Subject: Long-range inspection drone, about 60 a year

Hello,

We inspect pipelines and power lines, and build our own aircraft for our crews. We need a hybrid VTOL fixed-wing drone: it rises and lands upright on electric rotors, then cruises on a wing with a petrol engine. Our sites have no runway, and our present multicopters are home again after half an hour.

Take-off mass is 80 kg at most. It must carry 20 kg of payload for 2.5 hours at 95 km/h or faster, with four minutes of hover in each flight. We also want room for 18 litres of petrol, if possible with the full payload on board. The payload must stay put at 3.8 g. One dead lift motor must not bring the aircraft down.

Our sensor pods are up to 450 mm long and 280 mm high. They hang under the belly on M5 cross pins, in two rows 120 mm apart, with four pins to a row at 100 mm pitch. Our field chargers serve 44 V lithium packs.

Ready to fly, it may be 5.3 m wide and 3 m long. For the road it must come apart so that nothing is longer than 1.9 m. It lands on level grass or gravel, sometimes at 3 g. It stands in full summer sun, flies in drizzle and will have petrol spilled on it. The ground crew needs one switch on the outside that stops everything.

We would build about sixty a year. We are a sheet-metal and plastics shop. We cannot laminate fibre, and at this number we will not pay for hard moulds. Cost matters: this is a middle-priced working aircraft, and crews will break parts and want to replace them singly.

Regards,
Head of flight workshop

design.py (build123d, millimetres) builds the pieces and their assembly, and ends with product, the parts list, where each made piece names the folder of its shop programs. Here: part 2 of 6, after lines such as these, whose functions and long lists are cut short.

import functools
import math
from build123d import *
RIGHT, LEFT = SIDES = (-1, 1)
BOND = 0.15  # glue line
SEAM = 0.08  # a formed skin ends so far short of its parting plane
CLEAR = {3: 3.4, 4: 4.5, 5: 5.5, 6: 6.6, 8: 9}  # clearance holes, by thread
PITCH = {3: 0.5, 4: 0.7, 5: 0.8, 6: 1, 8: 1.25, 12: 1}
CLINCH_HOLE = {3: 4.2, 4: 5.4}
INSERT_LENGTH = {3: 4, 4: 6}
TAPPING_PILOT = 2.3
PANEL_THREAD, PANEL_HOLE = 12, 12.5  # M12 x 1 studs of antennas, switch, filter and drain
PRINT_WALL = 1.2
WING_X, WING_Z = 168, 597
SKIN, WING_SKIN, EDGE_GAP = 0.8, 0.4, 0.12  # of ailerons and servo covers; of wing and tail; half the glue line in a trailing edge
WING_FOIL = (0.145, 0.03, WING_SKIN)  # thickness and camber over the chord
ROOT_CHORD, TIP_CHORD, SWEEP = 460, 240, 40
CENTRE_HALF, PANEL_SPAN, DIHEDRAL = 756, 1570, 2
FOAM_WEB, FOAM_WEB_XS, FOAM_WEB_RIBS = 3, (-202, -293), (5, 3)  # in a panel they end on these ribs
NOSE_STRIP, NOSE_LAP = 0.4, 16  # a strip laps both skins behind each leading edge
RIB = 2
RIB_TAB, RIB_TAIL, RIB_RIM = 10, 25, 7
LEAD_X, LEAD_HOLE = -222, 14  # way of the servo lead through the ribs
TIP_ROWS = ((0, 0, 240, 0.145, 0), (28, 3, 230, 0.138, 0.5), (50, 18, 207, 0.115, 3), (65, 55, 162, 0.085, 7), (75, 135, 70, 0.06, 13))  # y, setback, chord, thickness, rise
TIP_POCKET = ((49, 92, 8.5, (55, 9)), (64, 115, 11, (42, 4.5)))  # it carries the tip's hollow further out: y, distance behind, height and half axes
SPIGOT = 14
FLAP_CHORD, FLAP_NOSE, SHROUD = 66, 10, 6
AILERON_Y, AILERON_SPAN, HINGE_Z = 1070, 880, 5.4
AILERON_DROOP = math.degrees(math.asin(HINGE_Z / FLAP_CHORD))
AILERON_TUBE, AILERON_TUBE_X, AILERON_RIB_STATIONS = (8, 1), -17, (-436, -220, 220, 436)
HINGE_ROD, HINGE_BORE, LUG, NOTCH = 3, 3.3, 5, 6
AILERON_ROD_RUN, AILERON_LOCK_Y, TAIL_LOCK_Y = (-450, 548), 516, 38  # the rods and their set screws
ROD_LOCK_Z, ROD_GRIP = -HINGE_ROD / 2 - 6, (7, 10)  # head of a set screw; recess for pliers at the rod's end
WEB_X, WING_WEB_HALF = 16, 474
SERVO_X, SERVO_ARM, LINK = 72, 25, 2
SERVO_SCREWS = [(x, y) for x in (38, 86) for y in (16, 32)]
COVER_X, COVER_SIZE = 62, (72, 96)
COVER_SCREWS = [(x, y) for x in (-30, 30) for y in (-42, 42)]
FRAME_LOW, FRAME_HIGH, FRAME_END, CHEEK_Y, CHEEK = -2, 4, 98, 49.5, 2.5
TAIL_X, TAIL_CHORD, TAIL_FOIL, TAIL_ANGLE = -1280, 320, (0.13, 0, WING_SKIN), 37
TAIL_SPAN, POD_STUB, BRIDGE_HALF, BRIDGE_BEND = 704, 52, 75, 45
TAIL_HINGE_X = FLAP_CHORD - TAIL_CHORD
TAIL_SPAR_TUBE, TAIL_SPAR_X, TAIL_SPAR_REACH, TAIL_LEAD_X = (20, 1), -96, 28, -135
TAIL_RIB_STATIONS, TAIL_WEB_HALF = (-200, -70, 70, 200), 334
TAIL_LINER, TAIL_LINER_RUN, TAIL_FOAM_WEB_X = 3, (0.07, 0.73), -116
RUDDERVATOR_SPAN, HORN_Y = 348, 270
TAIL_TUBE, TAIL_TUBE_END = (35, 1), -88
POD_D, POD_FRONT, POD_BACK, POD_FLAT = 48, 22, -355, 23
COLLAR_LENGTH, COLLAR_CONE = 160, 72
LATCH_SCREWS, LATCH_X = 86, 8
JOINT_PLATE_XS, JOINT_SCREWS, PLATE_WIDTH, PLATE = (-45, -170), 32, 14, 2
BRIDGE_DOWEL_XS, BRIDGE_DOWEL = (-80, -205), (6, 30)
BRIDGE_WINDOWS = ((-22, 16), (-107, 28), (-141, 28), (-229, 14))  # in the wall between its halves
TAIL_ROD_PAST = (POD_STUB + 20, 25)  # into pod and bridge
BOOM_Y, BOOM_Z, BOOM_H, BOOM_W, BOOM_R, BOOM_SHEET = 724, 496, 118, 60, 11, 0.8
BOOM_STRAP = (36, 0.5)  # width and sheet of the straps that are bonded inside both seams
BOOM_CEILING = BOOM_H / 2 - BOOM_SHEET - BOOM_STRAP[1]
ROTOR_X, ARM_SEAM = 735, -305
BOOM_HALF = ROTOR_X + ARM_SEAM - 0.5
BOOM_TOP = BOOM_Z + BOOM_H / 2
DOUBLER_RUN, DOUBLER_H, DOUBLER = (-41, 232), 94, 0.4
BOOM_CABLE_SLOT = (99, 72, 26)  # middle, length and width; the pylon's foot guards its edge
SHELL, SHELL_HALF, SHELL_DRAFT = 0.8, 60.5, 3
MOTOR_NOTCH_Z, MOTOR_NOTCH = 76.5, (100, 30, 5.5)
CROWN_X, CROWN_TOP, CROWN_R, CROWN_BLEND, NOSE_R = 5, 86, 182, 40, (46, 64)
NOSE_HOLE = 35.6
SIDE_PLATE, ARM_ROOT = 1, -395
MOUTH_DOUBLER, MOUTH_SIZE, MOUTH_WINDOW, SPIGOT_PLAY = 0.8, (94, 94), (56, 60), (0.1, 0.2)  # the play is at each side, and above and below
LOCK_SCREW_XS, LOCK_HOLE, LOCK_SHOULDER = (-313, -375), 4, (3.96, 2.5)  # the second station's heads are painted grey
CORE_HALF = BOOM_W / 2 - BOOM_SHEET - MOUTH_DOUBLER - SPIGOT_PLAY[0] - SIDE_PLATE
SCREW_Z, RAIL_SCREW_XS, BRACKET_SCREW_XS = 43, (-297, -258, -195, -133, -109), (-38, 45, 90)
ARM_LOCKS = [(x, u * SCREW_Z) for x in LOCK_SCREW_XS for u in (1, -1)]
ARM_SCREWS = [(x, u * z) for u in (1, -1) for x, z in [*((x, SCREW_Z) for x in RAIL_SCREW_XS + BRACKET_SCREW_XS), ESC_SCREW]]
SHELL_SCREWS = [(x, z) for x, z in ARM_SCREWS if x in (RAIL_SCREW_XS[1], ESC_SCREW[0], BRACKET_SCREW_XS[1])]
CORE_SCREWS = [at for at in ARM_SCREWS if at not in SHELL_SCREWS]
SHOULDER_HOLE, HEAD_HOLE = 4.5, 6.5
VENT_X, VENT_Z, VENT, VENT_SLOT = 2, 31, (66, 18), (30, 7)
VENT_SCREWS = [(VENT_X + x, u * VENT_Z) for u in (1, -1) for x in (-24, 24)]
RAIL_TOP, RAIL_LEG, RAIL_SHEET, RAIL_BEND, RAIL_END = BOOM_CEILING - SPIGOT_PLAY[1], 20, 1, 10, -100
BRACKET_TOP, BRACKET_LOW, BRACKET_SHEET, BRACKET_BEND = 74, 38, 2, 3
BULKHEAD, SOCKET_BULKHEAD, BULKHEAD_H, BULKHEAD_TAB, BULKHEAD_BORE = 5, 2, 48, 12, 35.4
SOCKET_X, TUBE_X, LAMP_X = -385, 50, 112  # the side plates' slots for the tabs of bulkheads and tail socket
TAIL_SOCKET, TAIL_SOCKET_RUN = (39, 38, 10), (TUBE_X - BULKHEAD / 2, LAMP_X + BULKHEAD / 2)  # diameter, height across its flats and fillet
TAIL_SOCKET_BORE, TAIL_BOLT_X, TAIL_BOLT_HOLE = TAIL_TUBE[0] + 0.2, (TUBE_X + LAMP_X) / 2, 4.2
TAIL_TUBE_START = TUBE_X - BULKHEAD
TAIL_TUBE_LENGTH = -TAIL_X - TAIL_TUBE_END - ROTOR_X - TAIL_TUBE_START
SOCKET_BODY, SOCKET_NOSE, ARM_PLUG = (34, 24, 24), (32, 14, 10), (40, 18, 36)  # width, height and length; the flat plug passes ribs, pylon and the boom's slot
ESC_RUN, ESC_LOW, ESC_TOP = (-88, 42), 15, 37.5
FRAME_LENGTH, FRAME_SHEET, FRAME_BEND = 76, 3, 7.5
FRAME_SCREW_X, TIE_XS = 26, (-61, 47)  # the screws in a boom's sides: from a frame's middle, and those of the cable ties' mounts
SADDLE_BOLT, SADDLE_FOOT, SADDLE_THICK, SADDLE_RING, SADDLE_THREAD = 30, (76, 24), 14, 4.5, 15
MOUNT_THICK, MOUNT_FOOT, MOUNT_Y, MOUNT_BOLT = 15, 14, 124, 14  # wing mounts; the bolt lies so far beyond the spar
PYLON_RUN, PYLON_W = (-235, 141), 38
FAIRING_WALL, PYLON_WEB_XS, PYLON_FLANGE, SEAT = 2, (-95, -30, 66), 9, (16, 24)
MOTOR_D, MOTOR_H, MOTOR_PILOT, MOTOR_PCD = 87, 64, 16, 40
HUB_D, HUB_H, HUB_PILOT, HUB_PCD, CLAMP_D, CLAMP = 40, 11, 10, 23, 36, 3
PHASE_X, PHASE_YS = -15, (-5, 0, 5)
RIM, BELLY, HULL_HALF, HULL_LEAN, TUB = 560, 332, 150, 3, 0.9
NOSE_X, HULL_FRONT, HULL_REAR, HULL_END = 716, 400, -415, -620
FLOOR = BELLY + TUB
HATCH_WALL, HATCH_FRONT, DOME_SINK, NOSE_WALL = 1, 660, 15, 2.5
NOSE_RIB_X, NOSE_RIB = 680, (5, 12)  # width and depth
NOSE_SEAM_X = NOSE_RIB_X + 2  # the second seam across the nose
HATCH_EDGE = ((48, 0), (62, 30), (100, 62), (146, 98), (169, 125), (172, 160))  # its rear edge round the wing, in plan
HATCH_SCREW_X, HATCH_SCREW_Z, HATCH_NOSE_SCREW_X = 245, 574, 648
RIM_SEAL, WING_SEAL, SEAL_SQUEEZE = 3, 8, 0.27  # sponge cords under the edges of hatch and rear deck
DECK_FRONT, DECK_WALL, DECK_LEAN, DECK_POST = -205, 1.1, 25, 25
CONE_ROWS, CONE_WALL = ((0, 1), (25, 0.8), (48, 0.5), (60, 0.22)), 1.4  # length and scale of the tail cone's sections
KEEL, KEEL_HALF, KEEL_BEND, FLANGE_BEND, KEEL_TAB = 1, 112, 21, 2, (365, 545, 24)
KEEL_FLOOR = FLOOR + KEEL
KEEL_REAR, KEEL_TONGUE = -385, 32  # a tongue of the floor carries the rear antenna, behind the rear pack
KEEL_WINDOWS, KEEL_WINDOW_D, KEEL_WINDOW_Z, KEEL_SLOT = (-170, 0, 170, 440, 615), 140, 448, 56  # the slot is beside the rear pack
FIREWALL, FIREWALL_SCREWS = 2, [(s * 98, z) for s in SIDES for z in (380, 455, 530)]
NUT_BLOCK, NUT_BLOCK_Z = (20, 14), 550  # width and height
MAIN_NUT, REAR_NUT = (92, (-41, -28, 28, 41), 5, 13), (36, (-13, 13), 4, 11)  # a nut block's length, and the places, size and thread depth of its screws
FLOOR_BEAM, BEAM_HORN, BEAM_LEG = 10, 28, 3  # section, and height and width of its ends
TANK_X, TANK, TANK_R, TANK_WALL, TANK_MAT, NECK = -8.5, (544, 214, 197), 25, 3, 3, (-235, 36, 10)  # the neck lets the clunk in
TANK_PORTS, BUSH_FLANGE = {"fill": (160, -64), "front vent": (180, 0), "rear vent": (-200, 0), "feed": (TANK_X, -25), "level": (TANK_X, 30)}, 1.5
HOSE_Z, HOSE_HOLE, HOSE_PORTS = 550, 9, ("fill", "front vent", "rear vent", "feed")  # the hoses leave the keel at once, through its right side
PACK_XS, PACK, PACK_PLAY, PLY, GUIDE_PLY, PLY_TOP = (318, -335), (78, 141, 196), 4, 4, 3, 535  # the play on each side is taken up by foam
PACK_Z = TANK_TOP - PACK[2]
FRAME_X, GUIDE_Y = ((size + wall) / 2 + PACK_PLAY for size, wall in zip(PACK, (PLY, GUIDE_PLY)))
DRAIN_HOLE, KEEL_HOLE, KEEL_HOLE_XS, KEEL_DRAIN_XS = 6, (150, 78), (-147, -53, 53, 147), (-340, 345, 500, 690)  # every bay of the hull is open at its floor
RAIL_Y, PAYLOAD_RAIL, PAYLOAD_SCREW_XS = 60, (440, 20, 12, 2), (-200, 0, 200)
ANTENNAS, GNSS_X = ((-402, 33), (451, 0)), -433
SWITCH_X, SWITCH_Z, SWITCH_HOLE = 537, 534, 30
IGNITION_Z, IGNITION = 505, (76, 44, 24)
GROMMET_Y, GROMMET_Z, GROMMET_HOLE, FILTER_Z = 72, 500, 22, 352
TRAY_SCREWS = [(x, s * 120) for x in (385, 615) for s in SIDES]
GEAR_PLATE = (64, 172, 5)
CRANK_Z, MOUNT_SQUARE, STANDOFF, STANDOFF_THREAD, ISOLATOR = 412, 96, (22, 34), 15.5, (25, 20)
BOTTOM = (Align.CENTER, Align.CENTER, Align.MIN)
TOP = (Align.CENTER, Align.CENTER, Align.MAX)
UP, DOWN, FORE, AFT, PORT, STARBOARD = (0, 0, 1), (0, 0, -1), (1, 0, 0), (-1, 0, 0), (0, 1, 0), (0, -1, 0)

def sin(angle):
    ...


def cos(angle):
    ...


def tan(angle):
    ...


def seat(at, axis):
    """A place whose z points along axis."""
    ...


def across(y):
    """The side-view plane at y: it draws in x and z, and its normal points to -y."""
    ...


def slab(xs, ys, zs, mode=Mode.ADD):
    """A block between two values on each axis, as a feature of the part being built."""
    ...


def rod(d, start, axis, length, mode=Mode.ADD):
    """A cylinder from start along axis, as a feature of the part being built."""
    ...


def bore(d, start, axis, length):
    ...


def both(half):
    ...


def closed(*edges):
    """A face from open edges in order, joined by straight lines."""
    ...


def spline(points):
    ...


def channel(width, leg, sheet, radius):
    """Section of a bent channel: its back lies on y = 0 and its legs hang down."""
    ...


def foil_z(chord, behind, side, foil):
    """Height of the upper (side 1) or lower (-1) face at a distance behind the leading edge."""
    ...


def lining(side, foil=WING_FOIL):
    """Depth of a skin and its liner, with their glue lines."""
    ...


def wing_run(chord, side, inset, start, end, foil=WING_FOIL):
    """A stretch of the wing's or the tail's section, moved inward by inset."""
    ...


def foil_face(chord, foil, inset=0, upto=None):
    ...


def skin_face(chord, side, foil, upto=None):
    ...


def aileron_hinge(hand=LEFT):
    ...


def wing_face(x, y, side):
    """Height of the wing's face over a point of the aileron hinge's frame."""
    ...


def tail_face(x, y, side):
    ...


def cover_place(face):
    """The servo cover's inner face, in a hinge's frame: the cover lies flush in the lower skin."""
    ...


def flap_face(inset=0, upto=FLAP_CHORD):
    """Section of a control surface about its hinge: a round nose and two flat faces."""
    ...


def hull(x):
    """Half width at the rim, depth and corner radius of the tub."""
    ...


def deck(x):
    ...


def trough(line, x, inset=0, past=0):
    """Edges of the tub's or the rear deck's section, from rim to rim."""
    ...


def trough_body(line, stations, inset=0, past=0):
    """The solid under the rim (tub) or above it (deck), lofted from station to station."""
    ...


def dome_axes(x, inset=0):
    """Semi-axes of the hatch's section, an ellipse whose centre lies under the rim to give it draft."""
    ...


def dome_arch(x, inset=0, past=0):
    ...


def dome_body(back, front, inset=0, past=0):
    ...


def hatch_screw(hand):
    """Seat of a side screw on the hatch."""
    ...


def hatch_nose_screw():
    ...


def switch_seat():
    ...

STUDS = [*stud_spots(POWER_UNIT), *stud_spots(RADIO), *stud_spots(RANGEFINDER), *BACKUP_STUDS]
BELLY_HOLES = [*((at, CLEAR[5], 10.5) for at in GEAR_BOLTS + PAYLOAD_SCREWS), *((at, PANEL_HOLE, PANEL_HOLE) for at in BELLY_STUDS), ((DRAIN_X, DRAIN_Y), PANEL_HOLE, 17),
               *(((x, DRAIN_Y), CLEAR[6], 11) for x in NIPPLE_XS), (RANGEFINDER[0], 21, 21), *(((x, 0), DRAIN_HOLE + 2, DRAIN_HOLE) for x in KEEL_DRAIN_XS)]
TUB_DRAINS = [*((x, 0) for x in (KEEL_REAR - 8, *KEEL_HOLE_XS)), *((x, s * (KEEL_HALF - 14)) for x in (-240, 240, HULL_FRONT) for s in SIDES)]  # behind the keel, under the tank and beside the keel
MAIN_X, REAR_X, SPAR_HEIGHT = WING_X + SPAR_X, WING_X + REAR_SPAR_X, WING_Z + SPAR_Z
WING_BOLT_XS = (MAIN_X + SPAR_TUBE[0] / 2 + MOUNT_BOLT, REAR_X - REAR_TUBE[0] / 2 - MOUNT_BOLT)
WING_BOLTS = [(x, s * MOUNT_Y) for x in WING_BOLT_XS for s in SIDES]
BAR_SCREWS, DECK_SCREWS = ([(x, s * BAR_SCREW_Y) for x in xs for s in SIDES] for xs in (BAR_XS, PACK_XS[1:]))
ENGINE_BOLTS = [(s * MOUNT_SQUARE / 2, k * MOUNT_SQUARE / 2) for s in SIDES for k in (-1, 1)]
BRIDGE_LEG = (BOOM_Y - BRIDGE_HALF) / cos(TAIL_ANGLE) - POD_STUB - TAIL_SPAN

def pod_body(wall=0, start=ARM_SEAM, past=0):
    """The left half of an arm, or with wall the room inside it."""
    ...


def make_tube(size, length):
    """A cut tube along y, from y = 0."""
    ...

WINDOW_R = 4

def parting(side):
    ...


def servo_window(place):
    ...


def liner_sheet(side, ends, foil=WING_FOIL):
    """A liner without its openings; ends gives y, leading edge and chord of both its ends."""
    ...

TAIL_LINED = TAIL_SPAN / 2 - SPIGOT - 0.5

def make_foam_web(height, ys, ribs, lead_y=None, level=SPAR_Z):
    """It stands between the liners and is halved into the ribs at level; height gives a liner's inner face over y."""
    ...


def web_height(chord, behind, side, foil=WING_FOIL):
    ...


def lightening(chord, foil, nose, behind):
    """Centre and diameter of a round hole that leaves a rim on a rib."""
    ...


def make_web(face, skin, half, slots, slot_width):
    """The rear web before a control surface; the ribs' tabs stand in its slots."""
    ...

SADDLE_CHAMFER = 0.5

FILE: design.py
def make_boom_saddle(tube):
    """It is bonded on a spar and takes two bolts from inside the boom; the origin is the spar's axis."""
    drop, ring = SPAR_HEIGHT - BOOM_TOP, tube[0] / 2 + SADDLE_RING
    with BuildPart() as saddle:
        with BuildSketch(Plane.XZ) as outline:
            Circle(ring)
            Rectangle(2 * ring, drop, align=(Align.CENTER, Align.MAX))
            with Locations((0, -drop)):
                Rectangle(*SADDLE_FOOT, align=(Align.CENTER, Align.MIN))
            fillet(outline.vertices().filter_by(lambda v: v.Y < -1), 4)
            Circle(tube[0] / 2 + 0.1, mode=Mode.SUBTRACT)
            with Locations((0, 12 - drop)):
                SlotOverall(42, 14, mode=Mode.SUBTRACT)
        extrude(amount=SADDLE_THICK / 2, both=True)
        chamfer(saddle.edges().filter_by(GeomType.CIRCLE).filter_by(lambda e: abs(e.radius - tube[0] / 2 - 0.1) < 0.01), SADDLE_CHAMFER)
        for x in both(SADDLE_BOLT):
            bore(6, (x, 0, -drop), UP, SADDLE_THREAD)
            bore(6 - PITCH[6], (x, 0, -drop), UP, SADDLE_THREAD + 3)
    return saddle.part


def make_wing_mount(tube):
    """It is bonded on a spar and bolted down on the fuselage; the origin is the spar's axis."""
    drop, ring, bolt = SPAR_HEIGHT - RIM, tube[0] / 2 + SADDLE_RING, tube[0] / 2 + MOUNT_BOLT
    with BuildPart() as mount:
        with BuildSketch(Plane.XZ) as outline:
            Circle(ring)
            Rectangle(2 * ring, drop, align=(Align.CENTER, Align.MAX))
            with Locations((0, -drop)):
                Rectangle(bolt + 11, MOUNT_FOOT, align=(Align.MIN, Align.MIN))
            fillet(outline.vertices().filter_by(lambda v: v.Y < -1), 3)
            Circle(tube[0] / 2 + 0.1, mode=Mode.SUBTRACT)
        extrude(amount=MOUNT_THICK / 2, both=True)
        chamfer(mount.edges().filter_by(GeomType.CIRCLE).filter_by(lambda e: abs(e.radius - tube[0] / 2 - 0.1) < 0.01), SADDLE_CHAMFER)
        bore(CLEAR[8], (bolt, 0, -drop), UP, MOUNT_FOOT)
    return mount.part


@functools.cache
def wing_room(margin=BOND):
    """The centre wing and a margin round it, in the aircraft's frame."""
    return Solid.extrude(across(-BOOM_Y) * Pos(WING_X, WING_Z) * foil_face(ROOT_CHORD, WING_FOIL, -margin), (0, 2 * BOOM_Y, 0))


def pylon_plan(wall=0):
    back, front = PYLON_RUN
    half, nose, tail, end = PYLON_W / 2 - wall, front - PYLON_W / 2, back + 60, max(4 - wall, 1)
    return Plane.XY.offset(BOOM_TOP + 0.3) * closed(Edge.make_three_point_arc((nose, -half), (front - wall, 0), (nose, half)),
                                                    Edge.make_tangent_arc((tail, half), AFT, (back + 2 * wall, end)),
                                                    Edge.make_tangent_arc((tail, -half), AFT, (back + 2 * wall, -end)).reversed())


def make_pylon():
    """The fairing between wing and boom, with a flange at its foot and webs between and before the saddles."""
    height = WING_Z - BOOM_TOP - 2
    with BuildPart() as pylon:
        extrude(pylon_plan(), height, dir=UP)
        extrude(Pos(0, 0, FAIRING_WALL) * pylon_plan(FAIRING_WALL), height, dir=UP, mode=Mode.SUBTRACT)
        extrude(pylon_plan(PYLON_FLANGE), height, dir=UP, mode=Mode.SUBTRACT)
        for x in PYLON_WEB_XS:
            slab((x, x + FAIRING_WALL), both(PYLON_W / 2 - 1), (BOOM_TOP + 0.3, BOOM_TOP + height))
        add(wing_room(), mode=Mode.SUBTRACT)
    return pylon.part


def seat_body(hand, wall):
    with BuildPart() as body:
        with BuildSketch(Plane.YZ.offset(DECK_FRONT + 1)):
            with Locations((0, RIM - DOME_SINK)):
                Ellipse(*dome_axes(WING_X, wall))
            with Locations((hand * HULL_HALF, RIM + wall)):
                Rectangle(2 * (SEAT[0] - wall), SEAT[1] - 2 * wall, align=(Align.CENTER, Align.MIN), mode=Mode.INTERSECT)
        extrude(amount=WING_X - DECK_FRONT - 1 - 10 * wall)
        add(wing_room(SEAM / 2 + wall), mode=Mode.SUBTRACT)
    return body.part


def make_wing_seat(hand):
    """The fairing between wing and fuselage, a box with a solid nose that carries on the hatch's flank."""
    with BuildPart() as fairing:
        add(seat_body(hand, 0))
        add(seat_body(hand, PRINT_WALL), mode=Mode.SUBTRACT)
    return fairing.part


def rod_lock_hole(hinge):
    """Seat for the insert whose set screw bears on a hinge rod from below."""
    at, down = hinge.position, -hinge.z_axis.direction
    bore(HINGE_BORE - 0.2, at, down, FLAP_NOSE)
    bore(3 + 1, at - down * (ROD_LOCK_Z + INSERT_LENGTH[3] + 0.6), down, 2 * FLAP_NOSE)


def make_wing_tip(hand):
    """Its origin lies on the end of the panel's skins."""
    def section(row, inset=0, upto=None):
        y, setback, chord, thick, rise = row
        return across(hand * y) * Pos(-SWEEP - setback, rise) * foil_face(chord, (thick, *WING_FOIL[1:]), inset, upto and upto * chord)

    spigot, wall = (-SPIGOT, *TIP_ROWS[0][1:]), WING_SKIN + 0.1 + PRINT_WALL
    with BuildPart() as tip:
        loft([section(row) for row in TIP_ROWS])
        extrude(section(spigot, WING_SKIN + 0.1, 0.68), SPIGOT, dir=(0, hand, 0))
        loft([section(row, wall, 0.66) for row in (spigot, *TIP_ROWS[:3])], ruled=True, mode=Mode.SUBTRACT)
        for y, behind, z, size in TIP_POCKET:
            with BuildSketch(across(hand * y) * Pos(-SWEEP - behind, z)):
                Ellipse(*size)
        loft(ruled=True, mode=Mode.SUBTRACT)
        hinge = Pos(0, -hand * PANEL_SPAN, 0) * aileron_hinge(hand)
        for d, y in ((HINGE_BORE, AILERON_SPAN / 2), (ROD_GRIP[0], AILERON_ROD_RUN[1] - ROD_GRIP[1])):
            with Locations(hinge * seat((0, hand * y, 0), (0, hand, 0))):
                Cylinder(d / 2, 200, align=BOTTOM, mode=Mode.SUBTRACT)
        rod_lock_hole(hinge * Pos(0, hand * AILERON_LOCK_Y, 0))
    return tip.part


# ---------------------------------------------------------------- control surfaces

HORN_THICK, HORN_SLOT = 3, 52


def horn_face():
    with BuildSketch() as horn:
        Polygon((-9, -5), (-30, -5), (-22, -19), (-2.5, -SERVO_ARM - 4.2), (3.5, 3.5 - SERVO_ARM), (-9, -12), align=None)
        with Locations((0, -SERVO_ARM)):
            Circle(5)
            Circle(HINGE_BORE / 2, mode=Mode.SUBTRACT)
    return horn.sketch


def horn_slot():
    with BuildSketch() as slot:
        with Locations((-FLAP_NOSE, 0)):
            SlotOverall(HORN_SLOT, NOTCH + 2)
    return slot.sketch


def make_aileron_skin():
    with BuildPart() as skin:
        with BuildSketch(Plane.XZ):
            add(flap_face())
            add(flap_face(SKIN), mode=Mode.SUBTRACT)
        extrude(amount=AILERON_SPAN / 2, both=True)
        split(bisect_by=parting(1))
        extrude(horn_slot(), FLAP_NOSE, mode=Mode.SUBTRACT)
    return skin.part


def make_aileron_rib(width=8):
    with BuildPart() as rib:
        with BuildSketch(Plane.XZ):
            add(flap_face(SKIN + BOND, FLAP_CHORD - 8))
            Circle(HINGE_BORE / 2, mode=Mode.SUBTRACT)
            with Locations((AILERON_TUBE_X, 0)):
                Circle(AILERON_TUBE[0] / 2 + BOND, mode=Mode.SUBTRACT)
        extrude(amount=width / 2, both=True)
    return rib.part


def make_aileron_horn():
    """The middle rib, slotted for the hinge lug, with the horn; its frame is the hinge's."""
    with BuildPart() as horn:
        add(make_aileron_rib(24), rotation=(0, -AILERON_DROOP, 0))
        extrude(Plane.XZ * horn_face(), HORN_THICK, dir=PORT)
        slab((-7, 12), both(NOTCH / 2), both(12), Mode.SUBTRACT)
        with Locations(Rot(0, -AILERON_DROOP, 0) * seat((AILERON_TUBE_X, 0, 0), PORT)):
            Cylinder(AILERON_TUBE[0] / 2 + BOND, 30, mode=Mode.SUBTRACT)
    return horn.part


def make_ruddervator(end):
    """Its origin is the horn, which lies toward that end of the tail panel."""
    near, far = end * (RUDDERVATOR_SPAN + NOTCH / 2 - HORN_Y), end * (NOTCH / 2 - HORN_Y)
    cells = [(near - end * 3, end * 7), (-end * 7, far / 2 + end), (far / 2 - end, far + end * 3)]
    with BuildPart() as flap:
        extrude(across(far) * flap_face(), RUDDERVATOR_SPAN, dir=(0, end, 0))
        for a, b in cells:
            extrude(across(a) * flap_face(SKIN, FLAP_CHORD - 10), abs(b - a), dir=(0, -end, 0), mode=Mode.SUBTRACT)
        extrude(Plane.XZ * horn_face(), HORN_THICK, dir=PORT)
        slab((-7, 12), both(NOTCH / 2), both(12), Mode.SUBTRACT)
        for x, d in ((0, HINGE_BORE), (-20, 7)):  # the second lets the powder out
            bore(d, (x, far, 0), (0, end, 0), RUDDERVATOR_SPAN)
    return flap.part


def make_hinge_lug():
    with BuildPart() as lug:
        with BuildSketch(Plane.XZ):
            Circle(5)
            Rectangle(WEB_X - 1, 10, align=(Align.MIN, Align.CENTER))
            Circle(HINGE_BORE / 2, mode=Mode.SUBTRACT)
        extrude(amount=LUG / 2, both=True)
        slab((WEB_X - 3, WEB_X), both(15), both(8))
    return lug.part


def make_hinge_rod(length):
    with BuildPart() as pin:
        rod(HINGE_ROD, (0, 0, 0), PORT, length)
    return pin.part


def make_servo_frame(face, depths):
    """It carries a servo and its cover; its two cheeks are bonded to the rear web and both shells, whose depths are given by side."""
    stations = [WEB_X + RIB + (FRAME_END - WEB_X - RIB) * k / 6 for k in range(7)]
    with BuildPart() as frame:
        slab((WEB_X + RIB, FRAME_END), both(CHEEK_Y), (FRAME_LOW, FRAME_HIGH))
        for s in SIDES:
            with BuildSketch(across(s * (CHEEK_Y + CHEEK / 2))):
                Polygon(*((x, face(x, s * (CHEEK_Y + CHEEK / 2), side) - side * depths[side]) for side in (-1, 1) for x in stations[::-side]), align=None)
                with Locations((SERVO_X - 22, FRAME_HIGH + 3)):
                    Circle(3, mode=Mode.SUBTRACT)  # for the lead
            extrude(amount=CHEEK / 2, both=True)
        with BuildSketch(Plane.XY.offset(FRAME_LOW)):
            for at, size in (((SERVO_X - 10, 24), (41.5, 37.5)), ((SERVO_X, 0), (32, 16)), ((58, -23), (60, 22)), ((40, -2), (24, 12))):
                with Locations(at):
                    RectangleRounded(*size, 0.5)
            with Locations(*SERVO_SCREWS):
                Circle(TAPPING_PILOT / 2)
        extrude(amount=FRAME_HIGH - FRAME_LOW, mode=Mode.SUBTRACT)
        for x, y in COVER_SCREWS:
            post = cover_place(face) * Pos(x, y, 0)
            with Locations(post):
                Cylinder(3.5, -post.position.Z, align=BOTTOM)
                Cylinder(TAPPING_PILOT / 2, 8, align=BOTTOM, mode=Mode.SUBTRACT)
    return frame.part


def make_wing_servo_frame(hand):
    return make_servo_frame(lambda x, y, side: wing_face(x, hand * y, side), {1: lining(1) + 0.05, -1: WING_SKIN + BOND})


def make_tail_servo_frame():
    return make_servo_frame(tail_face, {1: lining(1, TAIL_FOIL) + 0.05, -1: WING_SKIN + BOND})


def make_servo_cover():
    with BuildPart() as cover:
        with BuildSketch():
            RectangleRounded(*COVER_SIZE, WINDOW_R - 0.7)
            with Locations((SERVO_X - COVER_X, -0.5)):
                SlotOverall(38, 11, mode=Mode.SUBTRACT)
            with Locations(*COVER_SCREWS):
                Circle(3.2 / 2, mode=Mode.SUBTRACT)
        extrude(amount=-SKIN)
    return cover.part


LINK_EYE = 4.1


def make_pushrod():
    with BuildPart() as link:
        with BuildSketch(Plane.XZ):
            with Locations((SERVO_X / 2, 0)):
                SlotCenterToCenter(SERVO_X, 8)
            with Locations((0, 0), (SERVO_X, 0)):
                Circle(LINK_EYE / 2, mode=Mode.SUBTRACT)
        extrude(amount=LINK)
    return link.part


# ---------------------------------------------------------------- tail

TAIL_WINDOWS = [Pos(TAIL_HINGE_X, y) for y in both(HORN_Y)]
TAIL_BOX = -TAIL_HINGE_X - WEB_X - RIB  # from the leading edge to the rear web


def make_tail_skin(side):
    with BuildPart() as skin:
        extrude(across(0) * skin_face(TAIL_CHORD, side, TAIL_FOIL, -TAIL_HINGE_X - SHROUD), TAIL_SPAN / 2 - BOND, both=True)
        split(bisect_by=parting(side))
        if side < 0:
            for place in TAIL_WINDOWS:
                extrude(servo_window(place), -40, mode=Mode.SUBTRACT)
    return skin.part


TAIL_LINER_ENDS = [(y, 0, TAIL_CHORD) for y in both(TAIL_LINED)]


def make_tail_liner(side):
    """The lower one is notched at both ends round the servos' frames."""
    with BuildPart() as liner:
        add(liner_sheet(side, TAIL_LINER_ENDS, TAIL_FOIL))
        if side < 0:
            with BuildSketch():
                with Locations(*((TAIL_HINGE_X, y) for y in both(TAIL_SPAN / 2))):
                    RectangleRounded(2 * (FRAME_END + WINDOW_R), TAIL_SPAN - 2 * (HORN_Y - CHEEK_Y - CHEEK), WINDOW_R)
            extrude(amount=-40, mode=Mode.SUBTRACT)
    return liner.part


def make_tail_foam_web():
    return make_foam_web(lambda y, side: web_height(TAIL_CHORD, -TAIL_FOAM_WEB_X, side, TAIL_FOIL), both(TAIL_LINED), TAIL_RIB_STATIONS, level=0)


def make_tail_rib():
    """It fills the liners, and has a slot for the foam web."""
    holes = [((TAIL_SPAR_X, 0), TAIL_SPAR_TUBE[0] + 2 * BOND), *(lightening(TAIL_CHORD, TAIL_FOIL, 0, behind) for behind in (42, 68, -TAIL_LEAD_X, 164, 190))]
    with BuildPart() as rib:
        with BuildSketch(Plane.XZ):
            upper, lower = (wing_run(TAIL_CHORD, side, lining(side, TAIL_FOIL), NOSE_LAP / 2, TAIL_BOX + 2, TAIL_FOIL) for side in (1, -1))
            add(closed(upper, lower.reversed()))
            with Locations((-TAIL_BOX, 0)):
                Rectangle(TAIL_BOX - NOSE_LAP - 1, TAIL_CHORD, align=(Align.MIN, Align.CENTER), mode=Mode.INTERSECT)
                Rectangle(2 * RIB, RIB_TAB)
            with Locations((TAIL_FOAM_WEB_X, -0.1)):
                Rectangle(FOAM_WEB + 0.2, 60, align=(Align.CENTER, Align.MIN), mode=Mode.SUBTRACT)
            for at, d in holes:
                with Locations(at):
                    Circle(d / 2, mode=Mode.SUBTRACT)
        extrude(amount=RIB / 2, both=True)
    return rib.part


def make_tail_web():
    return make_web(tail_face, WING_SKIN, TAIL_WEB_HALF, TAIL_RIB_STATIONS, RIB + 0.2)


def tail_room():
    return foil_face(TAIL_CHORD, TAIL_FOIL, WING_SKIN + 0.1 + PRINT_WALL, TAIL_BOX - 2)


def tail_rear_room():
    """The hollow behind the hinge rod."""
    with BuildSketch() as room:
        add(foil_face(TAIL_CHORD, TAIL_FOIL, PRINT_WALL, TAIL_CHORD - 16))
        Rectangle(2 * (7 - TAIL_HINGE_X), TAIL_CHORD, mode=Mode.SUBTRACT)
    return room.sketch


def tail_spigot():
    return foil_face(TAIL_CHORD, TAIL_FOIL, WING_SKIN + 0.1, TAIL_BOX)


def tail_boss(x, width):
    """A block from skin to skin round the spar or the hinge rod."""
    with BuildSketch() as boss:
        add(foil_face(TAIL_CHORD, TAIL_FOIL, WING_SKIN + 0.4, TAIL_CHORD - 16))
        with Locations((x, 0)):
            Rectangle(width, TAIL_CHORD, mode=Mode.INTERSECT)
    return boss.sketch


def insert_hole(d, place):
    with Locations(place):
        Cylinder((d + 1) / 2, INSERT_LENGTH[d] + 0.6, align=TOP, mode=Mode.SUBTRACT)


def make_tail_pod(hand):
    """It slides on the tail tube and carries a tail panel; z is up and the origin lies under the panel's leading edge."""
    r, socket = POD_D / 2, TAIL_TUBE[0] / 2 + BOND
    slope = Rot(TAIL_ANGLE, 0, 0)
    up = slope.y_axis.direction
    barrel, thin = Rot(0, 90, 0) * Cylinder(r + 0.5, -2 * POD_BACK), r - PRINT_WALL
    room = extrude(slope * (across(r / 2 + 4) * tail_room()), POD_STUB + SPIGOT, dir=up) - barrel
    rear_room = extrude(slope * (across(r / 2 + 4) * tail_rear_room()), POD_STUB - r / 2 - 6, dir=up) - barrel
    with BuildPart() as pod:
        with BuildSketch():
            add(closed(Edge.make_line((POD_FRONT, 0), (POD_FRONT, r)), Edge.make_three_point_arc((POD_BACK + r, r), (POD_BACK + r * (1 - cos(45)), r * sin(45)), (POD_BACK, 0))))
        revolve(axis=Axis.X)
        extrude(slope * (across(0) * foil_face(TAIL_CHORD, TAIL_FOIL)), POD_STUB, dir=up)
        extrude(slope * (across(POD_STUB) * tail_spigot()), SPIGOT, dir=up)
        add([room, rear_room], mode=Mode.SUBTRACT)
        bore(4, Vector(TAIL_HINGE_X - 18, 0, 0), up, r + 4)  # lets the powder out
        extrude(slope * (across(0) * tail_boss(TAIL_SPAR_X, 26)), POD_STUB + SPIGOT, dir=up)
        with BuildSketch():
            Polygon((POD_FRONT, 0), (POD_FRONT, socket + 1), (POD_FRONT - 1, socket), (2, socket), (-3, r - 1.5), (-68, r - 1.5), (-73, socket), (TAIL_TUBE_END, socket),
                    (TAIL_TUBE_END, socket - 2), (-108, socket - 2), (-114, thin), (POD_BACK + r, thin), (POD_BACK + 8, 15), (POD_BACK + 2, 0), align=None)
        revolve(axis=Axis.X, mode=Mode.SUBTRACT)
        for x, d, start in ((TAIL_SPAR_X, TAIL_SPAR_TUBE[0] + 2 * BOND, POD_STUB - TAIL_SPAR_REACH), (TAIL_LEAD_X, 18, 0), (TAIL_HINGE_X, HINGE_BORE, -POD_D)):
            bore(d, Vector(x, 0, 0) + up * start, up, 2 * POD_STUB)
        bore(ROD_GRIP[0], Vector(TAIL_HINGE_X, 0, 0), -up, POD_D)
        rod_lock_hole(slope * Pos(TAIL_HINGE_X, TAIL_LOCK_Y, 0))
        slab((LATCH_X - 8, POD_FRONT), both(PLATE_WIDTH / 2 + 0.5), (POD_FLAT, POD_FLAT + 4), Mode.SUBTRACT)
        insert_hole(3, Pos(LATCH_X, 0, POD_FLAT))
        if hand == LEFT:
            mirror(about=Plane.XZ, mode=Mode.REPLACE)
    return pod.part


def make_tail_collar():
    """It is bonded on the tail tube and fairs it into the pod."""
    r, socket, front = POD_D / 2, TAIL_TUBE[0] / 2 + 0.1, POD_FRONT + COLLAR_LENGTH
    inner, latch = POD_FLAT - PRINT_WALL, LATCH_X + LATCH_SCREWS
    with BuildPart() as collar:
        with BuildSketch():
            Polygon((POD_FRONT, socket + 0.5), (POD_FRONT + 0.5, socket), (POD_FRONT + 8, socket), (POD_FRONT + 12, inner), (latch - 10, inner), (latch - 6, socket),
                    (latch + 6, socket), (latch + 10, inner), (front - COLLAR_CONE + 8, inner), (front - 12, socket), (front, socket), (front, socket + 1),
                    (front - COLLAR_CONE, r), (POD_FRONT, r), align=None)
        revolve(axis=Axis.X)
        slab((POD_FRONT, latch + 8), both(r), (POD_FLAT, r), Mode.SUBTRACT)
        insert_hole(3, Pos(latch, 0, POD_FLAT))
    return collar.part


def make_joint_plate(screws):
    with BuildPart() as plate:
        with BuildSketch():
            SlotCenterToCenter(screws, PLATE_WIDTH)
            with GridLocations(screws, 0, 2, 1):
                Circle(CLEAR[3] / 2, mode=Mode.SUBTRACT)
        extrude(amount=PLATE)
    return plate.part


def bridge_pad(x):
    """Height of the flat under a joint plate."""
    return round(foil_z(TAIL_CHORD, -x, 1, TAIL_FOIL) - 1.5)


def make_tail_bridge(hand):
    """Half of the tail's flat top; its origin is the leading edge in the middle."""
    trim = BRIDGE_BEND * tan(TAIL_ANGLE / 2)
    flat, leg = BRIDGE_HALF - trim, BRIDGE_LEG - trim
    end = Pos(0, -BRIDGE_HALF, 0) * Rot(TAIL_ANGLE, 0, 0) * Pos(0, -BRIDGE_LEG, 0)
    up = end.y_axis.direction
    with BuildPart() as bridge:
        for face, start, mode in ((foil_face(TAIL_CHORD, TAIL_FOIL), 0, Mode.ADD), (foil_face(TAIL_CHORD, TAIL_FOIL, PRINT_WALL, TAIL_CHORD - 16), 2, Mode.SUBTRACT)):
            extrude(across(-flat) * face, flat - start, dir=PORT, mode=mode)
            revolve(across(-flat) * face, Axis((0, -flat, -BRIDGE_BEND), FORE), TAIL_ANGLE, mode=mode)
            extrude(end * (across(start) * face), leg - start, dir=up, mode=mode)
        extrude(end * (across(0) * tail_boss(TAIL_HINGE_X, 9)), TAIL_ROD_PAST[1] + 4, dir=up)
        extrude(end * (across(0) * tail_spigot()), SPIGOT, dir=-up)
        extrude(end * (across(3) * tail_room()), SPIGOT + 3, dir=-up, mode=Mode.SUBTRACT)
        extrude(end * (across(-SPIGOT) * tail_boss(TAIL_SPAR_X, 26)), SPIGOT + TAIL_SPAR_REACH + 3, dir=up)
        for x, d, depth in ((TAIL_SPAR_X, TAIL_SPAR_TUBE[0] + 2 * BOND, TAIL_SPAR_REACH), (TAIL_HINGE_X, HINGE_BORE, TAIL_ROD_PAST[1] + 2)):
            bore(d, (end * Pos(x, depth, 0)).position, -up, depth + SPIGOT)
        for x, d in BRIDGE_WINDOWS:
            bore(d, (x, 0, 0), STARBOARD, 2)
        for x in BRIDGE_DOWEL_XS:
            rod(BRIDGE_DOWEL[0] + 6, (x, 0, 0), STARBOARD, BRIDGE_DOWEL[1] / 2 + 3)
            bore(BRIDGE_DOWEL[0] + 0.2, (x, 0, 0), STARBOARD, BRIDGE_DOWEL[1] / 2 + 0.5)
        for x in JOINT_PLATE_XS:
            pad, reach = bridge_pad(x), JOINT_SCREWS / 2 + PLATE_WIDTH / 2
            slab((x - 9, x + 9), (0, -reach - 3), (pad - 7, pad))
            slab((x - 7.5, x + 7.5), (0, -reach - 0.5), (pad, pad + 5), Mode.SUBTRACT)
            insert_hole(3, Pos(x, -JOINT_SCREWS / 2, pad))
        if hand == LEFT:
            mirror(about=Plane.XZ, mode=Mode.REPLACE)
    return bridge.part


# ---------------------------------------------------------------- booms and arms

BOOM_LOCKS = [(end * (ROTOR_X + x), z) for end in (1, -1) for x, z in ARM_LOCKS]
BOOM_BOLT_XS = [x + k * SADDLE_BOLT for x in (MAIN_X, REAR_X) for k in (-1, 1)]
BOOM_SCREWS = [*((x + FRAME_SCREW_X, SCREW_Z) for x in (MAIN_X, REAR_X)), *((x, -SCREW_Z) for x in TIE_XS)]
DOUBLER_SCREWS = [(x, z) for x, z in BOOM_SCREWS if DOUBLER_RUN[0] < x < DOUBLER_RUN[1]]


def boom_openings(level):
    """Bolt holes and the cable slot on top; underneath, holes that let the bolts and their key in, and water out"""
    with BuildSketch() as openings:
        with Locations(*((x, 0) for x in BOOM_BOLT_XS)):
            Circle((CLEAR[6] if level > 0 else 12) / 2)
        if level > 0:
            with Locations((BOOM_CABLE_SLOT[0], 0)):
                RectangleRounded(*BOOM_CABLE_SLOT[1:], 5)
    return openings.sketch


def make_boom_half(hand):
    """One side of a middle boom; the two are bonded on a strap along the top and one along the bottom."""
    with BuildPart() as half:
        with BuildSketch(Plane.YZ):
            with Locations((hand * BOOM_W / 2, 0)):
                add(channel(BOOM_H, BOOM_W / 2, BOOM_SHEET, BOOM_R - BOOM_SHEET), rotation=-hand * 90)
        extrude(amount=BOOM_HALF, both=True)
        for level in (1, -1):
            extrude(boom_openings(level), level * BOOM_H, mode=Mode.SUBTRACT)
        for spots, d in ((BOOM_LOCKS, LOCK_HOLE), (BOOM_SCREWS, CLEAR[3])):
            for x, z in spots:
                bore(d, (x, 0, z), (0, hand, 0), BOOM_W)
    return half.part


MOUTH_LOCKS = [(x, z) for x, z in BOOM_LOCKS if x > 0]


def make_mouth_doubler():
    """It lines one side of a boom's mouth, and bears the arm's bolts"""
    with BuildPart() as doubler:
        with BuildSketch(Plane.XZ):
            with Locations((BOOM_HALF - MOUTH_SIZE[0] / 2, 0)):
                RectangleRounded(*MOUTH_SIZE, 2)
                RectangleRounded(*MOUTH_WINDOW, 15, mode=Mode.SUBTRACT)
            with Locations(*MOUTH_LOCKS):
                Circle(LOCK_HOLE / 2, mode=Mode.SUBTRACT)
        extrude(amount=MOUTH_DOUBLER / 2, both=True)
    return doubler.part


def make_boom_strap(level):
    with BuildPart() as strap:
        with BuildSketch():
            Rectangle(2 * BOOM_HALF, BOOM_STRAP[0])
            add(boom_openings(level), mode=Mode.SUBTRACT)
        extrude(amount=BOOM_STRAP[1])
    return strap.part


def make_boom_doubler():
    with BuildPart() as doubler:
        with BuildSketch(Plane.XZ):
            with Locations((sum(DOUBLER_RUN) / 2, 0)):
                RectangleRounded(DOUBLER_RUN[1] - DOUBLER_RUN[0], DOUBLER_H, 2)
            with Locations(*DOUBLER_SCREWS):
                Circle(CLEAR[3] / 2, mode=Mode.SUBTRACT)
        extrude(amount=DOUBLER / 2, both=True)
    return doubler.part

def make_boom_frame():
    """It spreads two saddle bolts' load into the boom's sides."""
    top, half = BOOM_CEILING, BOOM_W / 2 - BOOM_SHEET - 0.1
    with BuildPart() as frame:
        extrude(Plane.YZ * Pos(0, top) * channel(2 * half, 26, FRAME_SHEET, FRAME_BEND), FRAME_LENGTH / 2, both=True)
        for x in both(SADDLE_BOLT):
            bore(CLEAR[6], (x, 0, top), DOWN, FRAME_SHEET)
        bore(CLINCH_HOLE[3], (FRAME_SCREW_X, -half, SCREW_Z), PORT, 2 * half)
    return frame.part


def vents(size):
    with BuildSketch() as slots:
        with Locations((VENT_X, VENT_Z), (VENT_X, -VENT_Z)):
            SlotOverall(*size)
    return slots.sketch


def motor_notches():
    with BuildSketch() as notches:
        with Locations(*((CROWN_X, z) for z in both(MOTOR_NOTCH_Z + MOTOR_NOTCH[1] / 2))):
            RectangleRounded(*MOTOR_NOTCH)
    return notches.sketch


def make_arm_shell():
    with BuildPart() as shell:
        add(pod_body())
        add(pod_body(SHELL, ARM_SEAM - 5, 2), mode=Mode.SUBTRACT)
        slab(both(ROTOR_X), (-1, SEAM), both(2 * CROWN_TOP), Mode.SUBTRACT)
        bore(NOSE_HOLE, (LAMP_X, 0, 0), FORE, 60)
        with BuildSketch(Plane.XZ):
            add([vents(VENT), motor_notches()])
            for screws, d in ((SHELL_SCREWS, SHOULDER_HOLE), (CORE_SCREWS, HEAD_HOLE)):
                with Locations(*screws):
                    Circle(d / 2)
        extrude(amount=-BOOM_W, mode=Mode.SUBTRACT)
    return shell.part


def make_arm_side_plate():
    corners = [(ARM_ROOT, 42), (ARM_ROOT + 12, 48), (91, 48), (96, 38), (118, 14)]
    with BuildPart() as plate:
        with BuildSketch(Plane.XZ):
            Polygon(*((x, -z) for x, z in corners), *corners[::-1], align=None)
            add(vents(VENT_SLOT), mode=Mode.SUBTRACT)
            with Locations(*ARM_SCREWS, *VENT_SCREWS):
                Circle(CLEAR[3] / 2, mode=Mode.SUBTRACT)
            with Locations(*ARM_LOCKS):
                Circle(LOCK_HOLE / 2, mode=Mode.SUBTRACT)
            for x, thickness in ((SOCKET_X, SOCKET_BULKHEAD), (TUBE_X, BULKHEAD), (LAMP_X, BULKHEAD)):
                with Locations((x, 0)):
                    Rectangle(thickness + 0.2, BULKHEAD_TAB + 0.2, mode=Mode.SUBTRACT)
            with Locations((sum(ESC_RUN) / 2, 0)):
                SlotOverall(110, 28, mode=Mode.SUBTRACT)
            for x, d in ((-340, 56), (-268, 62), (-197, 62), (-126, 62)):
                with Locations((x, 0)):
                    Circle(d / 2, mode=Mode.SUBTRACT)
        extrude(amount=SIDE_PLATE / 2, both=True)
    return plate.part


def make_arm_rail():
    with BuildPart() as rail:
        extrude(Plane.YZ.offset(ARM_ROOT) * Pos(0, RAIL_TOP) * channel(2 * CORE_HALF, RAIL_LEG, RAIL_SHEET, RAIL_BEND), RAIL_END - ARM_ROOT, dir=FORE)
        with BuildSketch():
            with Locations(*((x, 0) for x in (-250, -195, -140))):
                SlotOverall(44, 18)
        extrude(amount=RAIL_TOP, mode=Mode.SUBTRACT)
        for x in LOCK_SCREW_XS + RAIL_SCREW_XS:
            bore(CLINCH_HOLE[3], (x, -CORE_HALF, SCREW_Z), PORT, 2 * CORE_HALF)
    return rail.part


def make_motor_bracket():
    with BuildPart() as bracket:
        extrude(Plane.YZ * Pos(0, BRACKET_TOP) * channel(2 * CORE_HALF, BRACKET_TOP - BRACKET_LOW, BRACKET_SHEET, BRACKET_BEND), 100, both=True)
        with BuildSketch(Plane.XZ):
            Polygon((-44, BRACKET_LOW), (96, BRACKET_LOW), (96, 47), (30, 64), (30, BRACKET_TOP), (-30, BRACKET_TOP), (-30, 64), (-44, 48), align=None)
            with Locations((4, 52)):
                SlotOverall(56, 12, mode=Mode.SUBTRACT)
        extrude(amount=CORE_HALF, both=True, mode=Mode.INTERSECT)
        with BuildSketch(Plane.XY.offset(BRACKET_TOP)):
            Circle(MOTOR_PILOT / 2 + 0.15)
            with PolarLocations(MOTOR_PCD / 2, 4, 45):
                Circle(CLEAR[4] / 2)
            with Locations((PHASE_X, 0)):
                SlotOverall(18, 8, rotation=90)
        extrude(amount=-BRACKET_SHEET, mode=Mode.SUBTRACT)
        for x in BRACKET_SCREW_XS:
            bore(CLINCH_HOLE[3], (x, -CORE_HALF, SCREW_Z), PORT, 2 * CORE_HALF)
    return bracket.part


TAB_HALF = CORE_HALF + SIDE_PLATE - 0.1


def make_arm_bulkhead(socket=False):
    """It holds a lamp or the arm's socket; its tabs stand in the side plates."""
    with BuildPart() as bulkhead:
        with BuildSketch(Plane.YZ):
            RectangleRounded(2 * CORE_HALF, BULKHEAD_H, 8)
            Rectangle(2 * TAB_HALF, BULKHEAD_TAB)
            if socket:
                RectangleRounded(SOCKET_BODY[0] + 0.4, SOCKET_BODY[1] + 0.4, 3, mode=Mode.SUBTRACT)
            else:
                Circle(BULKHEAD_BORE / 2, mode=Mode.SUBTRACT)
        extrude(amount=(SOCKET_BULKHEAD if socket else BULKHEAD) / 2, both=True)
    return bulkhead.part


def tail_socket_section():
    d, flats, radius = TAIL_SOCKET
    with BuildSketch(Plane.YZ.offset(TAIL_SOCKET_RUN[0])) as section:
        Circle(d / 2)
        Rectangle(2 * TAB_HALF, BULKHEAD_TAB)
        fillet(section.vertices().filter_by(lambda v: abs(v.X) < d / 2), radius)
        Rectangle(2 * TAB_HALF, flats, mode=Mode.INTERSECT)
    return section.sketch


def make_tail_socket():
    """A sleeve with two wings, whose ends stand out as tabs"""
    start, end = TAIL_SOCKET_RUN
    with BuildPart() as socket:
        extrude(tail_socket_section(), end - start)
        bore(TAIL_SOCKET_BORE, (start, 0, 0), FORE, end - start)
        chamfer(socket.edges().filter_by(GeomType.CIRCLE).filter_by(lambda e: abs(e.radius - TAIL_SOCKET_BORE / 2) < 0.01), SADDLE_CHAMFER)
        for s in SIDES:
            slab((start + BULKHEAD, end - BULKHEAD), (s * CORE_HALF, s * BOOM_W), both(BULKHEAD_TAB), Mode.SUBTRACT)
        bore(TAIL_BOLT_HOLE, (TAIL_BOLT_X, 0, TAIL_SOCKET[0] / 2), DOWN, TAIL_SOCKET[0])
    return socket.part


def make_tail_tube():
    with BuildPart() as tube:
        add(make_tube(TAIL_TUBE, TAIL_TUBE_LENGTH))
        bore(TAIL_BOLT_HOLE, (0, TAIL_BOLT_X - TAIL_TUBE_START, TAIL_TUBE[0] / 2), DOWN, TAIL_TUBE[0])
    return tube.part


def make_rotor_clamp():
    with BuildPart() as clamp:
        with BuildSketch():
            Circle(CLAMP_D / 2)
            Circle(HUB_PILOT / 2 + 0.15, mode=Mode.SUBTRACT)
            with PolarLocations(HUB_PCD / 2, 4, 45):
                Circle(CLEAR[4] / 2, mode=Mode.SUBTRACT)
        extrude(amount=CLAMP)
    return clamp.part


def make_lead_holder():
    """It closes the tail tube and holds the socket of the tail's lead."""
    with BuildPart() as holder:
        Cylinder(TAIL_TUBE[0] / 2 - TAIL_TUBE[1] - 0.1, 8, align=TOP)
        Hole(LEAD_HOLE / 2 + 0.1)
        chamfer(holder.edges().filter_by(GeomType.CIRCLE).group_by(Axis.Z)[0], 0.5)
    return holder.part


# ---------------------------------------------------------------- fuselage

TUB_HOLES = [*((at, d) for at, _, d in BELLY_HOLES), *((at, DRAIN_HOLE) for at in TUB_DRAINS)]


def make_tub():
    with BuildPart() as tub:
        add(trough_body(hull, (HULL_END, HULL_REAR, HULL_FRONT, NOSE_X)))
        add(trough_body(hull, (HULL_END - 2, HULL_REAR, HULL_FRONT, NOSE_X + 2), TUB, 2), mode=Mode.SUBTRACT)
        split(bisect_by=Plane.XY.offset(RIM - SEAM), keep=Keep.BOTTOM)
        for at, d in TUB_HOLES:
            bore(d, (*at, BELLY - 5), UP, 10)
        with Locations(switch_seat()):
            Cylinder(PANEL_HOLE / 2, 10, mode=Mode.SUBTRACT)
    return tub.part


def hatch_edge():
    return spline([(x, -y) for x, y in HATCH_EDGE[:0:-1]] + list(HATCH_EDGE))


def make_hatch():
    with BuildPart() as hatch:
        add(dome_body(HATCH_EDGE[0][0] - 8, HATCH_FRONT))
        add(dome_body(HATCH_EDGE[0][0] - 10, HATCH_FRONT + 2, HATCH_WALL, 2), mode=Mode.SUBTRACT)
        split(bisect_by=Plane.XY.offset(RIM + SEAM))
        extrude(closed(hatch_edge(), Edge.make_line((0, HATCH_EDGE[-1][1]), (0, -HATCH_EDGE[-1][1]))), 2 * RIM, dir=UP, mode=Mode.SUBTRACT)
        with Locations(*map(hatch_screw, SIDES), hatch_nose_screw()):
            Cylinder(CLEAR[4] / 2, 10, mode=Mode.SUBTRACT)
    return hatch.part


def make_hatch_lug():
    """It stands on the keel's left flange, with x = 0 at its screw."""
    place = Pos(-HATCH_SCREW_X, 0, 0) * hatch_screw(LEFT) * Pos(0, 0, -HATCH_WALL - 0.1)
    with BuildPart() as lug:
        with BuildSketch(Plane.YZ):
            with Locations((0, RIM - DOME_SINK)):
                Ellipse(*dome_axes(HATCH_SCREW_X, HATCH_WALL + 0.1))
            with Locations((HULL_HALF - 22, RIM)):
                Rectangle(22, 22, align=Align.MIN, mode=Mode.INTERSECT)
        extrude(amount=12, both=True)
        slab(both(12), (rim_seal_y(HATCH_SCREW_X) - RIM_SEAL / 2, HULL_HALF), (RIM, RIM + RIM_SEAL), Mode.SUBTRACT)
        with Locations(place * Pos(0, 0, 1)):
            Cylinder(5 / 2, INSERT_LENGTH[4] + 3, align=TOP, mode=Mode.SUBTRACT)
    return lug.part


def make_nose_deck():
    """The fixed top of the nose, with a lip under the hatch, and a seam over a rib across."""
    lip, step = HATCH_FRONT - 20, HATCH_WALL + 0.3
    screw = hatch_nose_screw() * Pos(0, 0, -HATCH_WALL - 0.1)
    with BuildPart() as cap:
        add(dome_body(HATCH_FRONT + 0.6, NOSE_X))
        add(dome_body(lip, HATCH_FRONT + 4, step))
        add(dome_body(lip - 1, NOSE_X + 1, NOSE_WALL, 2), mode=Mode.SUBTRACT)
        add(dome_body(NOSE_X - FIREWALL - 0.3, NOSE_X + 2, HATCH_WALL, 3), mode=Mode.SUBTRACT)
        rib = NOSE_RIB_X, NOSE_RIB_X + NOSE_RIB[0]
        add(dome_body(*rib, HATCH_WALL) - dome_body(rib[0] - 1, rib[1] + 1, NOSE_RIB[1], 2))
        add(dome_body(NOSE_SEAM_X, NOSE_SEAM_X + 1.5, -1, 2) - dome_body(NOSE_SEAM_X - 1, NOSE_SEAM_X + 3, 0.8, 3), mode=Mode.SUBTRACT)
        with Locations(screw):
            Cylinder(5.5, 10, align=TOP)
            Cylinder(5 / 2, INSERT_LENGTH[4] + 2, align=TOP, mode=Mode.SUBTRACT)
    return cap.part


DECK_TOP = RIM + deck(0)[1]
DECK_HOLES = [*((at, CLEAR[4]) for at in DECK_SCREWS), ((GNSS_X, 0), PANEL_HOLE)]


def make_rear_deck():
    with BuildPart() as cover:
        add(trough_body(deck, (HULL_END, HULL_REAR, DECK_FRONT)))
        add(trough_body(deck, (HULL_END - 2, HULL_REAR, DECK_FRONT + 2), DECK_WALL, 2), mode=Mode.SUBTRACT)
        split(bisect_by=Plane.XY.offset(RIM + SEAM))
        for at, d in DECK_HOLES:
            bore(d, (*at, DECK_TOP + 1), DOWN, 4)
    return cover.part


def make_tail_cone():
    def section(back, size, inset=0):
        face = closed(*trough(hull, HULL_END, inset), *(e.reversed() for e in trough(deck, HULL_END, inset)[::-1]))
        return Pos(-back, 0, 0) * face.scale(size, about=(HULL_END, 0, RIM))

    with BuildPart() as cone:
        loft([section(*row) for row in CONE_ROWS])
        loft([section(back - 2 * (back > 0), size, CONE_WALL) for back, size in CONE_ROWS], mode=Mode.SUBTRACT)
    return cone.part


KEEL_FRONT = NOSE_X - FIREWALL


def make_keel():
    """A hat section inside the tub that carries wing, engine, gear, tank and batteries"""
    inner, low, high, reach = KEEL_HALF - KEEL, *KEEL_TAB
    edge = [(x, hull(x)[0] - TUB - 0.2) for x in (HULL_FRONT, (HULL_FRONT + KEEL_FRONT) / 2, KEEL_FRONT - 1)]
    with BuildPart() as keel:
        with BuildSketch(Plane.YZ.offset(KEEL_REAR)) as section:
            Polygon((0, FLOOR), (KEEL_HALF, FLOOR), (KEEL_HALF, RIM - KEEL), (HULL_HALF, RIM - KEEL), (HULL_HALF, RIM), (inner, RIM), (inner, KEEL_FLOOR), (0, KEEL_FLOOR), align=None)
            for corner, radius in (((KEEL_HALF, FLOOR), KEEL_BEND + KEEL), ((inner, KEEL_FLOOR), KEEL_BEND), ((KEEL_HALF, RIM - KEEL), FLANGE_BEND), ((inner, RIM), FLANGE_BEND + KEEL)):
                fillet(section.vertices().sort_by_distance(corner)[0], radius)
        extrude(amount=KEEL_FRONT - 1 - KEEL_REAR)
        extrude(closed(Edge.make_three_point_arc(*edge), Edge.make_line((KEEL_FRONT - 1, 0), (KEEL_REAR, 0)), Edge.make_line((KEEL_REAR, 0), (KEEL_REAR, edge[0][1]))), RIM, dir=UP, mode=Mode.INTERSECT)
        slab((KEEL_FRONT - FLANGE_BEND - 3 * KEEL, KEEL_FRONT), (inner, KEEL_HALF), (low - 3, high + 3), Mode.SUBTRACT)
        with BuildSketch(Plane.XY.offset(low)):
            with Locations((KEEL_FRONT, KEEL_HALF)):
                RectangleRounded(60, 60, FLANGE_BEND + KEEL, align=Align.MAX)
                with Locations((-KEEL, -KEEL)):
                    RectangleRounded(60, 60, FLANGE_BEND, align=Align.MAX, mode=Mode.SUBTRACT)
                Rectangle(10, reach, align=Align.MAX, mode=Mode.INTERSECT)
        extrude(amount=high - low)
        mirror(about=Plane.XZ)
        with BuildSketch(Plane.XY.offset(FLOOR)):
            with Locations((KEEL_REAR, ANTENNAS[0][1])):
                RectangleRounded(2 * (KEEL_REAR - HULL_REAR), KEEL_TONGUE, 10)
        extrude(amount=KEEL)
        with BuildSketch(Plane.XZ):
            with Locations(*((x, KEEL_WINDOW_Z) for x in KEEL_WINDOWS)):
                Circle(KEEL_WINDOW_D / 2)
            with Locations((PACK_XS[1], KEEL_WINDOW_Z)):
                SlotOverall(KEEL_WINDOW_D, KEEL_SLOT, rotation=90)
            with Locations((SWITCH_X, SWITCH_Z)):
                Circle(SWITCH_HOLE / 2)
            for x, (_, screws, d, _) in zip(WING_BOLT_XS, (MAIN_NUT, REAR_NUT)):
                with Locations(*((x + dx, NUT_BLOCK_Z) for dx in screws)):
                    Circle(CLEAR[d] / 2)
        extrude(amount=KEEL_HALF, both=True, mode=Mode.SUBTRACT)
        with BuildSketch(Plane.XY.offset(FLOOR)):
            for at, d, *_ in [*BELLY_HOLES, *((at, 3) for at in STUDS)]:
                with Locations(at):
                    Circle(d / 2)
            with Locations(*((x, 0) for x in KEEL_HOLE_XS)):
                SlotOverall(*KEEL_HOLE, rotation=90)
        extrude(amount=KEEL, mode=Mode.SUBTRACT)
        with BuildSketch(Plane.XY.offset(RIM)):
            with Locations(*BAR_SCREWS, *DECK_SCREWS, *TRAY_SCREWS):
                Circle(CLINCH_HOLE[4] / 2)
            with Locations(*WING_BOLTS):
                Circle(CLEAR[8] / 2)
        extrude(amount=-KEEL, mode=Mode.SUBTRACT)
        for y, z in FIREWALL_SCREWS:
            bore(CLEAR[4], (KEEL_FRONT, y, z), AFT, KEEL)
        for port in HOSE_PORTS:
            bore(HOSE_HOLE, (TANK_PORTS[port][0], -KEEL_HALF, HOSE_Z), PORT, KEEL)
    return keel.part


IGNITION_SCREW_YS = both(IGNITION[0] / 2 + 6)


def make_firewall():
    with BuildPart() as wall:
        extrude(closed(*trough(hull, NOSE_X, TUB + 0.1), dome_arch(NOSE_X, HATCH_WALL + 0.1).reversed()), FIREWALL, dir=AFT)
        holes = [*(((y, CRANK_Z + z), CLEAR[6]) for y, z in ENGINE_BOLTS), *((at, CLEAR[4]) for at in FIREWALL_SCREWS),
                 *(((y, IGNITION_Z), CLINCH_HOLE[4]) for y in IGNITION_SCREW_YS), *(((y, GROMMET_Z), GROMMET_HOLE) for y in both(GROMMET_Y)), ((0, FILTER_Z), PANEL_HOLE)]
        for at, d in holes:
            bore(d, (NOSE_X, *at), AFT, FIREWALL)
    return wall.part


GUIDE_TAB_Z, GUIDE_TAB, SHELF_TAB_Y, SHELF_TAB = 448, 60, 48, 30


def make_frame(relief=0):
    """A battery's outer wall across the keel; with a relief it is the solid bulkhead between battery and tank, and stands on a gear plate"""
    half, height = KEEL_HALF - KEEL - 0.1, PLY_TOP - KEEL_FLOOR
    with BuildPart() as frame:
        with BuildSketch(Plane.YZ) as outline:
            with Locations((0, KEEL_FLOOR + 0.1)):
                Rectangle(2 * half, height, align=(Align.CENTER, Align.MIN))
            fillet(outline.vertices().group_by(Axis.Y)[0], KEEL_BEND)
            with Locations(*((y, GUIDE_TAB_Z) for y in both(GUIDE_Y))):
                Rectangle(GUIDE_PLY + 0.2, GUIDE_TAB + 0.2, mode=Mode.SUBTRACT)
            with Locations(*((y, PACK_Z - PLY / 2) for y in both(SHELF_TAB_Y))):
                Rectangle(SHELF_TAB + 0.2, PLY + 0.2, mode=Mode.SUBTRACT)
            if relief:
                with Locations((0, KEEL_FLOOR)):
                    Rectangle(GEAR_PLATE[1] + 0.4, 2 * (relief + 0.1), mode=Mode.SUBTRACT)
            else:
                with Locations((0, KEEL_FLOOR + height / 2)):
                    with GridLocations(0, 90, 1, 2):
                        RectangleRounded(104, 72, 20, mode=Mode.SUBTRACT)
                    with GridLocations(GUIDE_Y + half, 90, 2, 2):
                        SlotOverall(72, 16, rotation=90, mode=Mode.SUBTRACT)
        extrude(amount=PLY / 2, both=True)
    return frame.part


def make_battery_shelf():
    length = 2 * FRAME_X
    with BuildPart() as shelf:
        with BuildSketch():
            Rectangle(length - PLY, PACK[1])
            with GridLocations(0, 2 * SHELF_TAB_Y, 1, 2):
                Rectangle(length + PLY, SHELF_TAB)
            RectangleRounded(56, 104, 16, mode=Mode.SUBTRACT)
        extrude(amount=PLY)
    return shelf.part


def make_floor_beam():
    """It takes tank and payload off the keel's thin floor and leads them into its sides"""
    half, base = KEEL_HALF - KEEL - 0.1, (Align.CENTER, Align.MIN)
    with BuildPart() as beam:
        with BuildSketch(Plane.YZ):
            with Locations((0, 0.1)):
                RectangleRounded(2 * half, 4 * BEAM_HORN, KEEL_BEND, align=base)
            with Locations((0, FLOOR_BEAM)):
                RectangleRounded(2 * (half - BEAM_LEG), 4 * BEAM_HORN, TANK_R, align=base, mode=Mode.SUBTRACT)
            Rectangle(2 * KEEL_HALF, BEAM_HORN, align=base, mode=Mode.INTERSECT)
        extrude(amount=FLOOR_BEAM / 2, both=True)
        for y in both(RAIL_Y):
            bore(5, (0, y, 0), UP, FLOOR_BEAM)
    return beam.part


def make_battery_guide():
    length = 2 * FRAME_X
    with BuildPart() as guide:
        with BuildSketch(Plane.XZ):
            Rectangle(length - PLY, 2 * (PLY_TOP - GUIDE_TAB_Z))
            Rectangle(length + PLY, GUIDE_TAB)
            SlotOverall(130, 44, rotation=90, mode=Mode.SUBTRACT)
        extrude(amount=GUIDE_PLY / 2, both=True)
    return guide.part


NUT_BLOCK_CHAMFER = 2.5
NUT_BLOCK_SCREW_Z = NUT_BLOCK_Z - RIM + KEEL
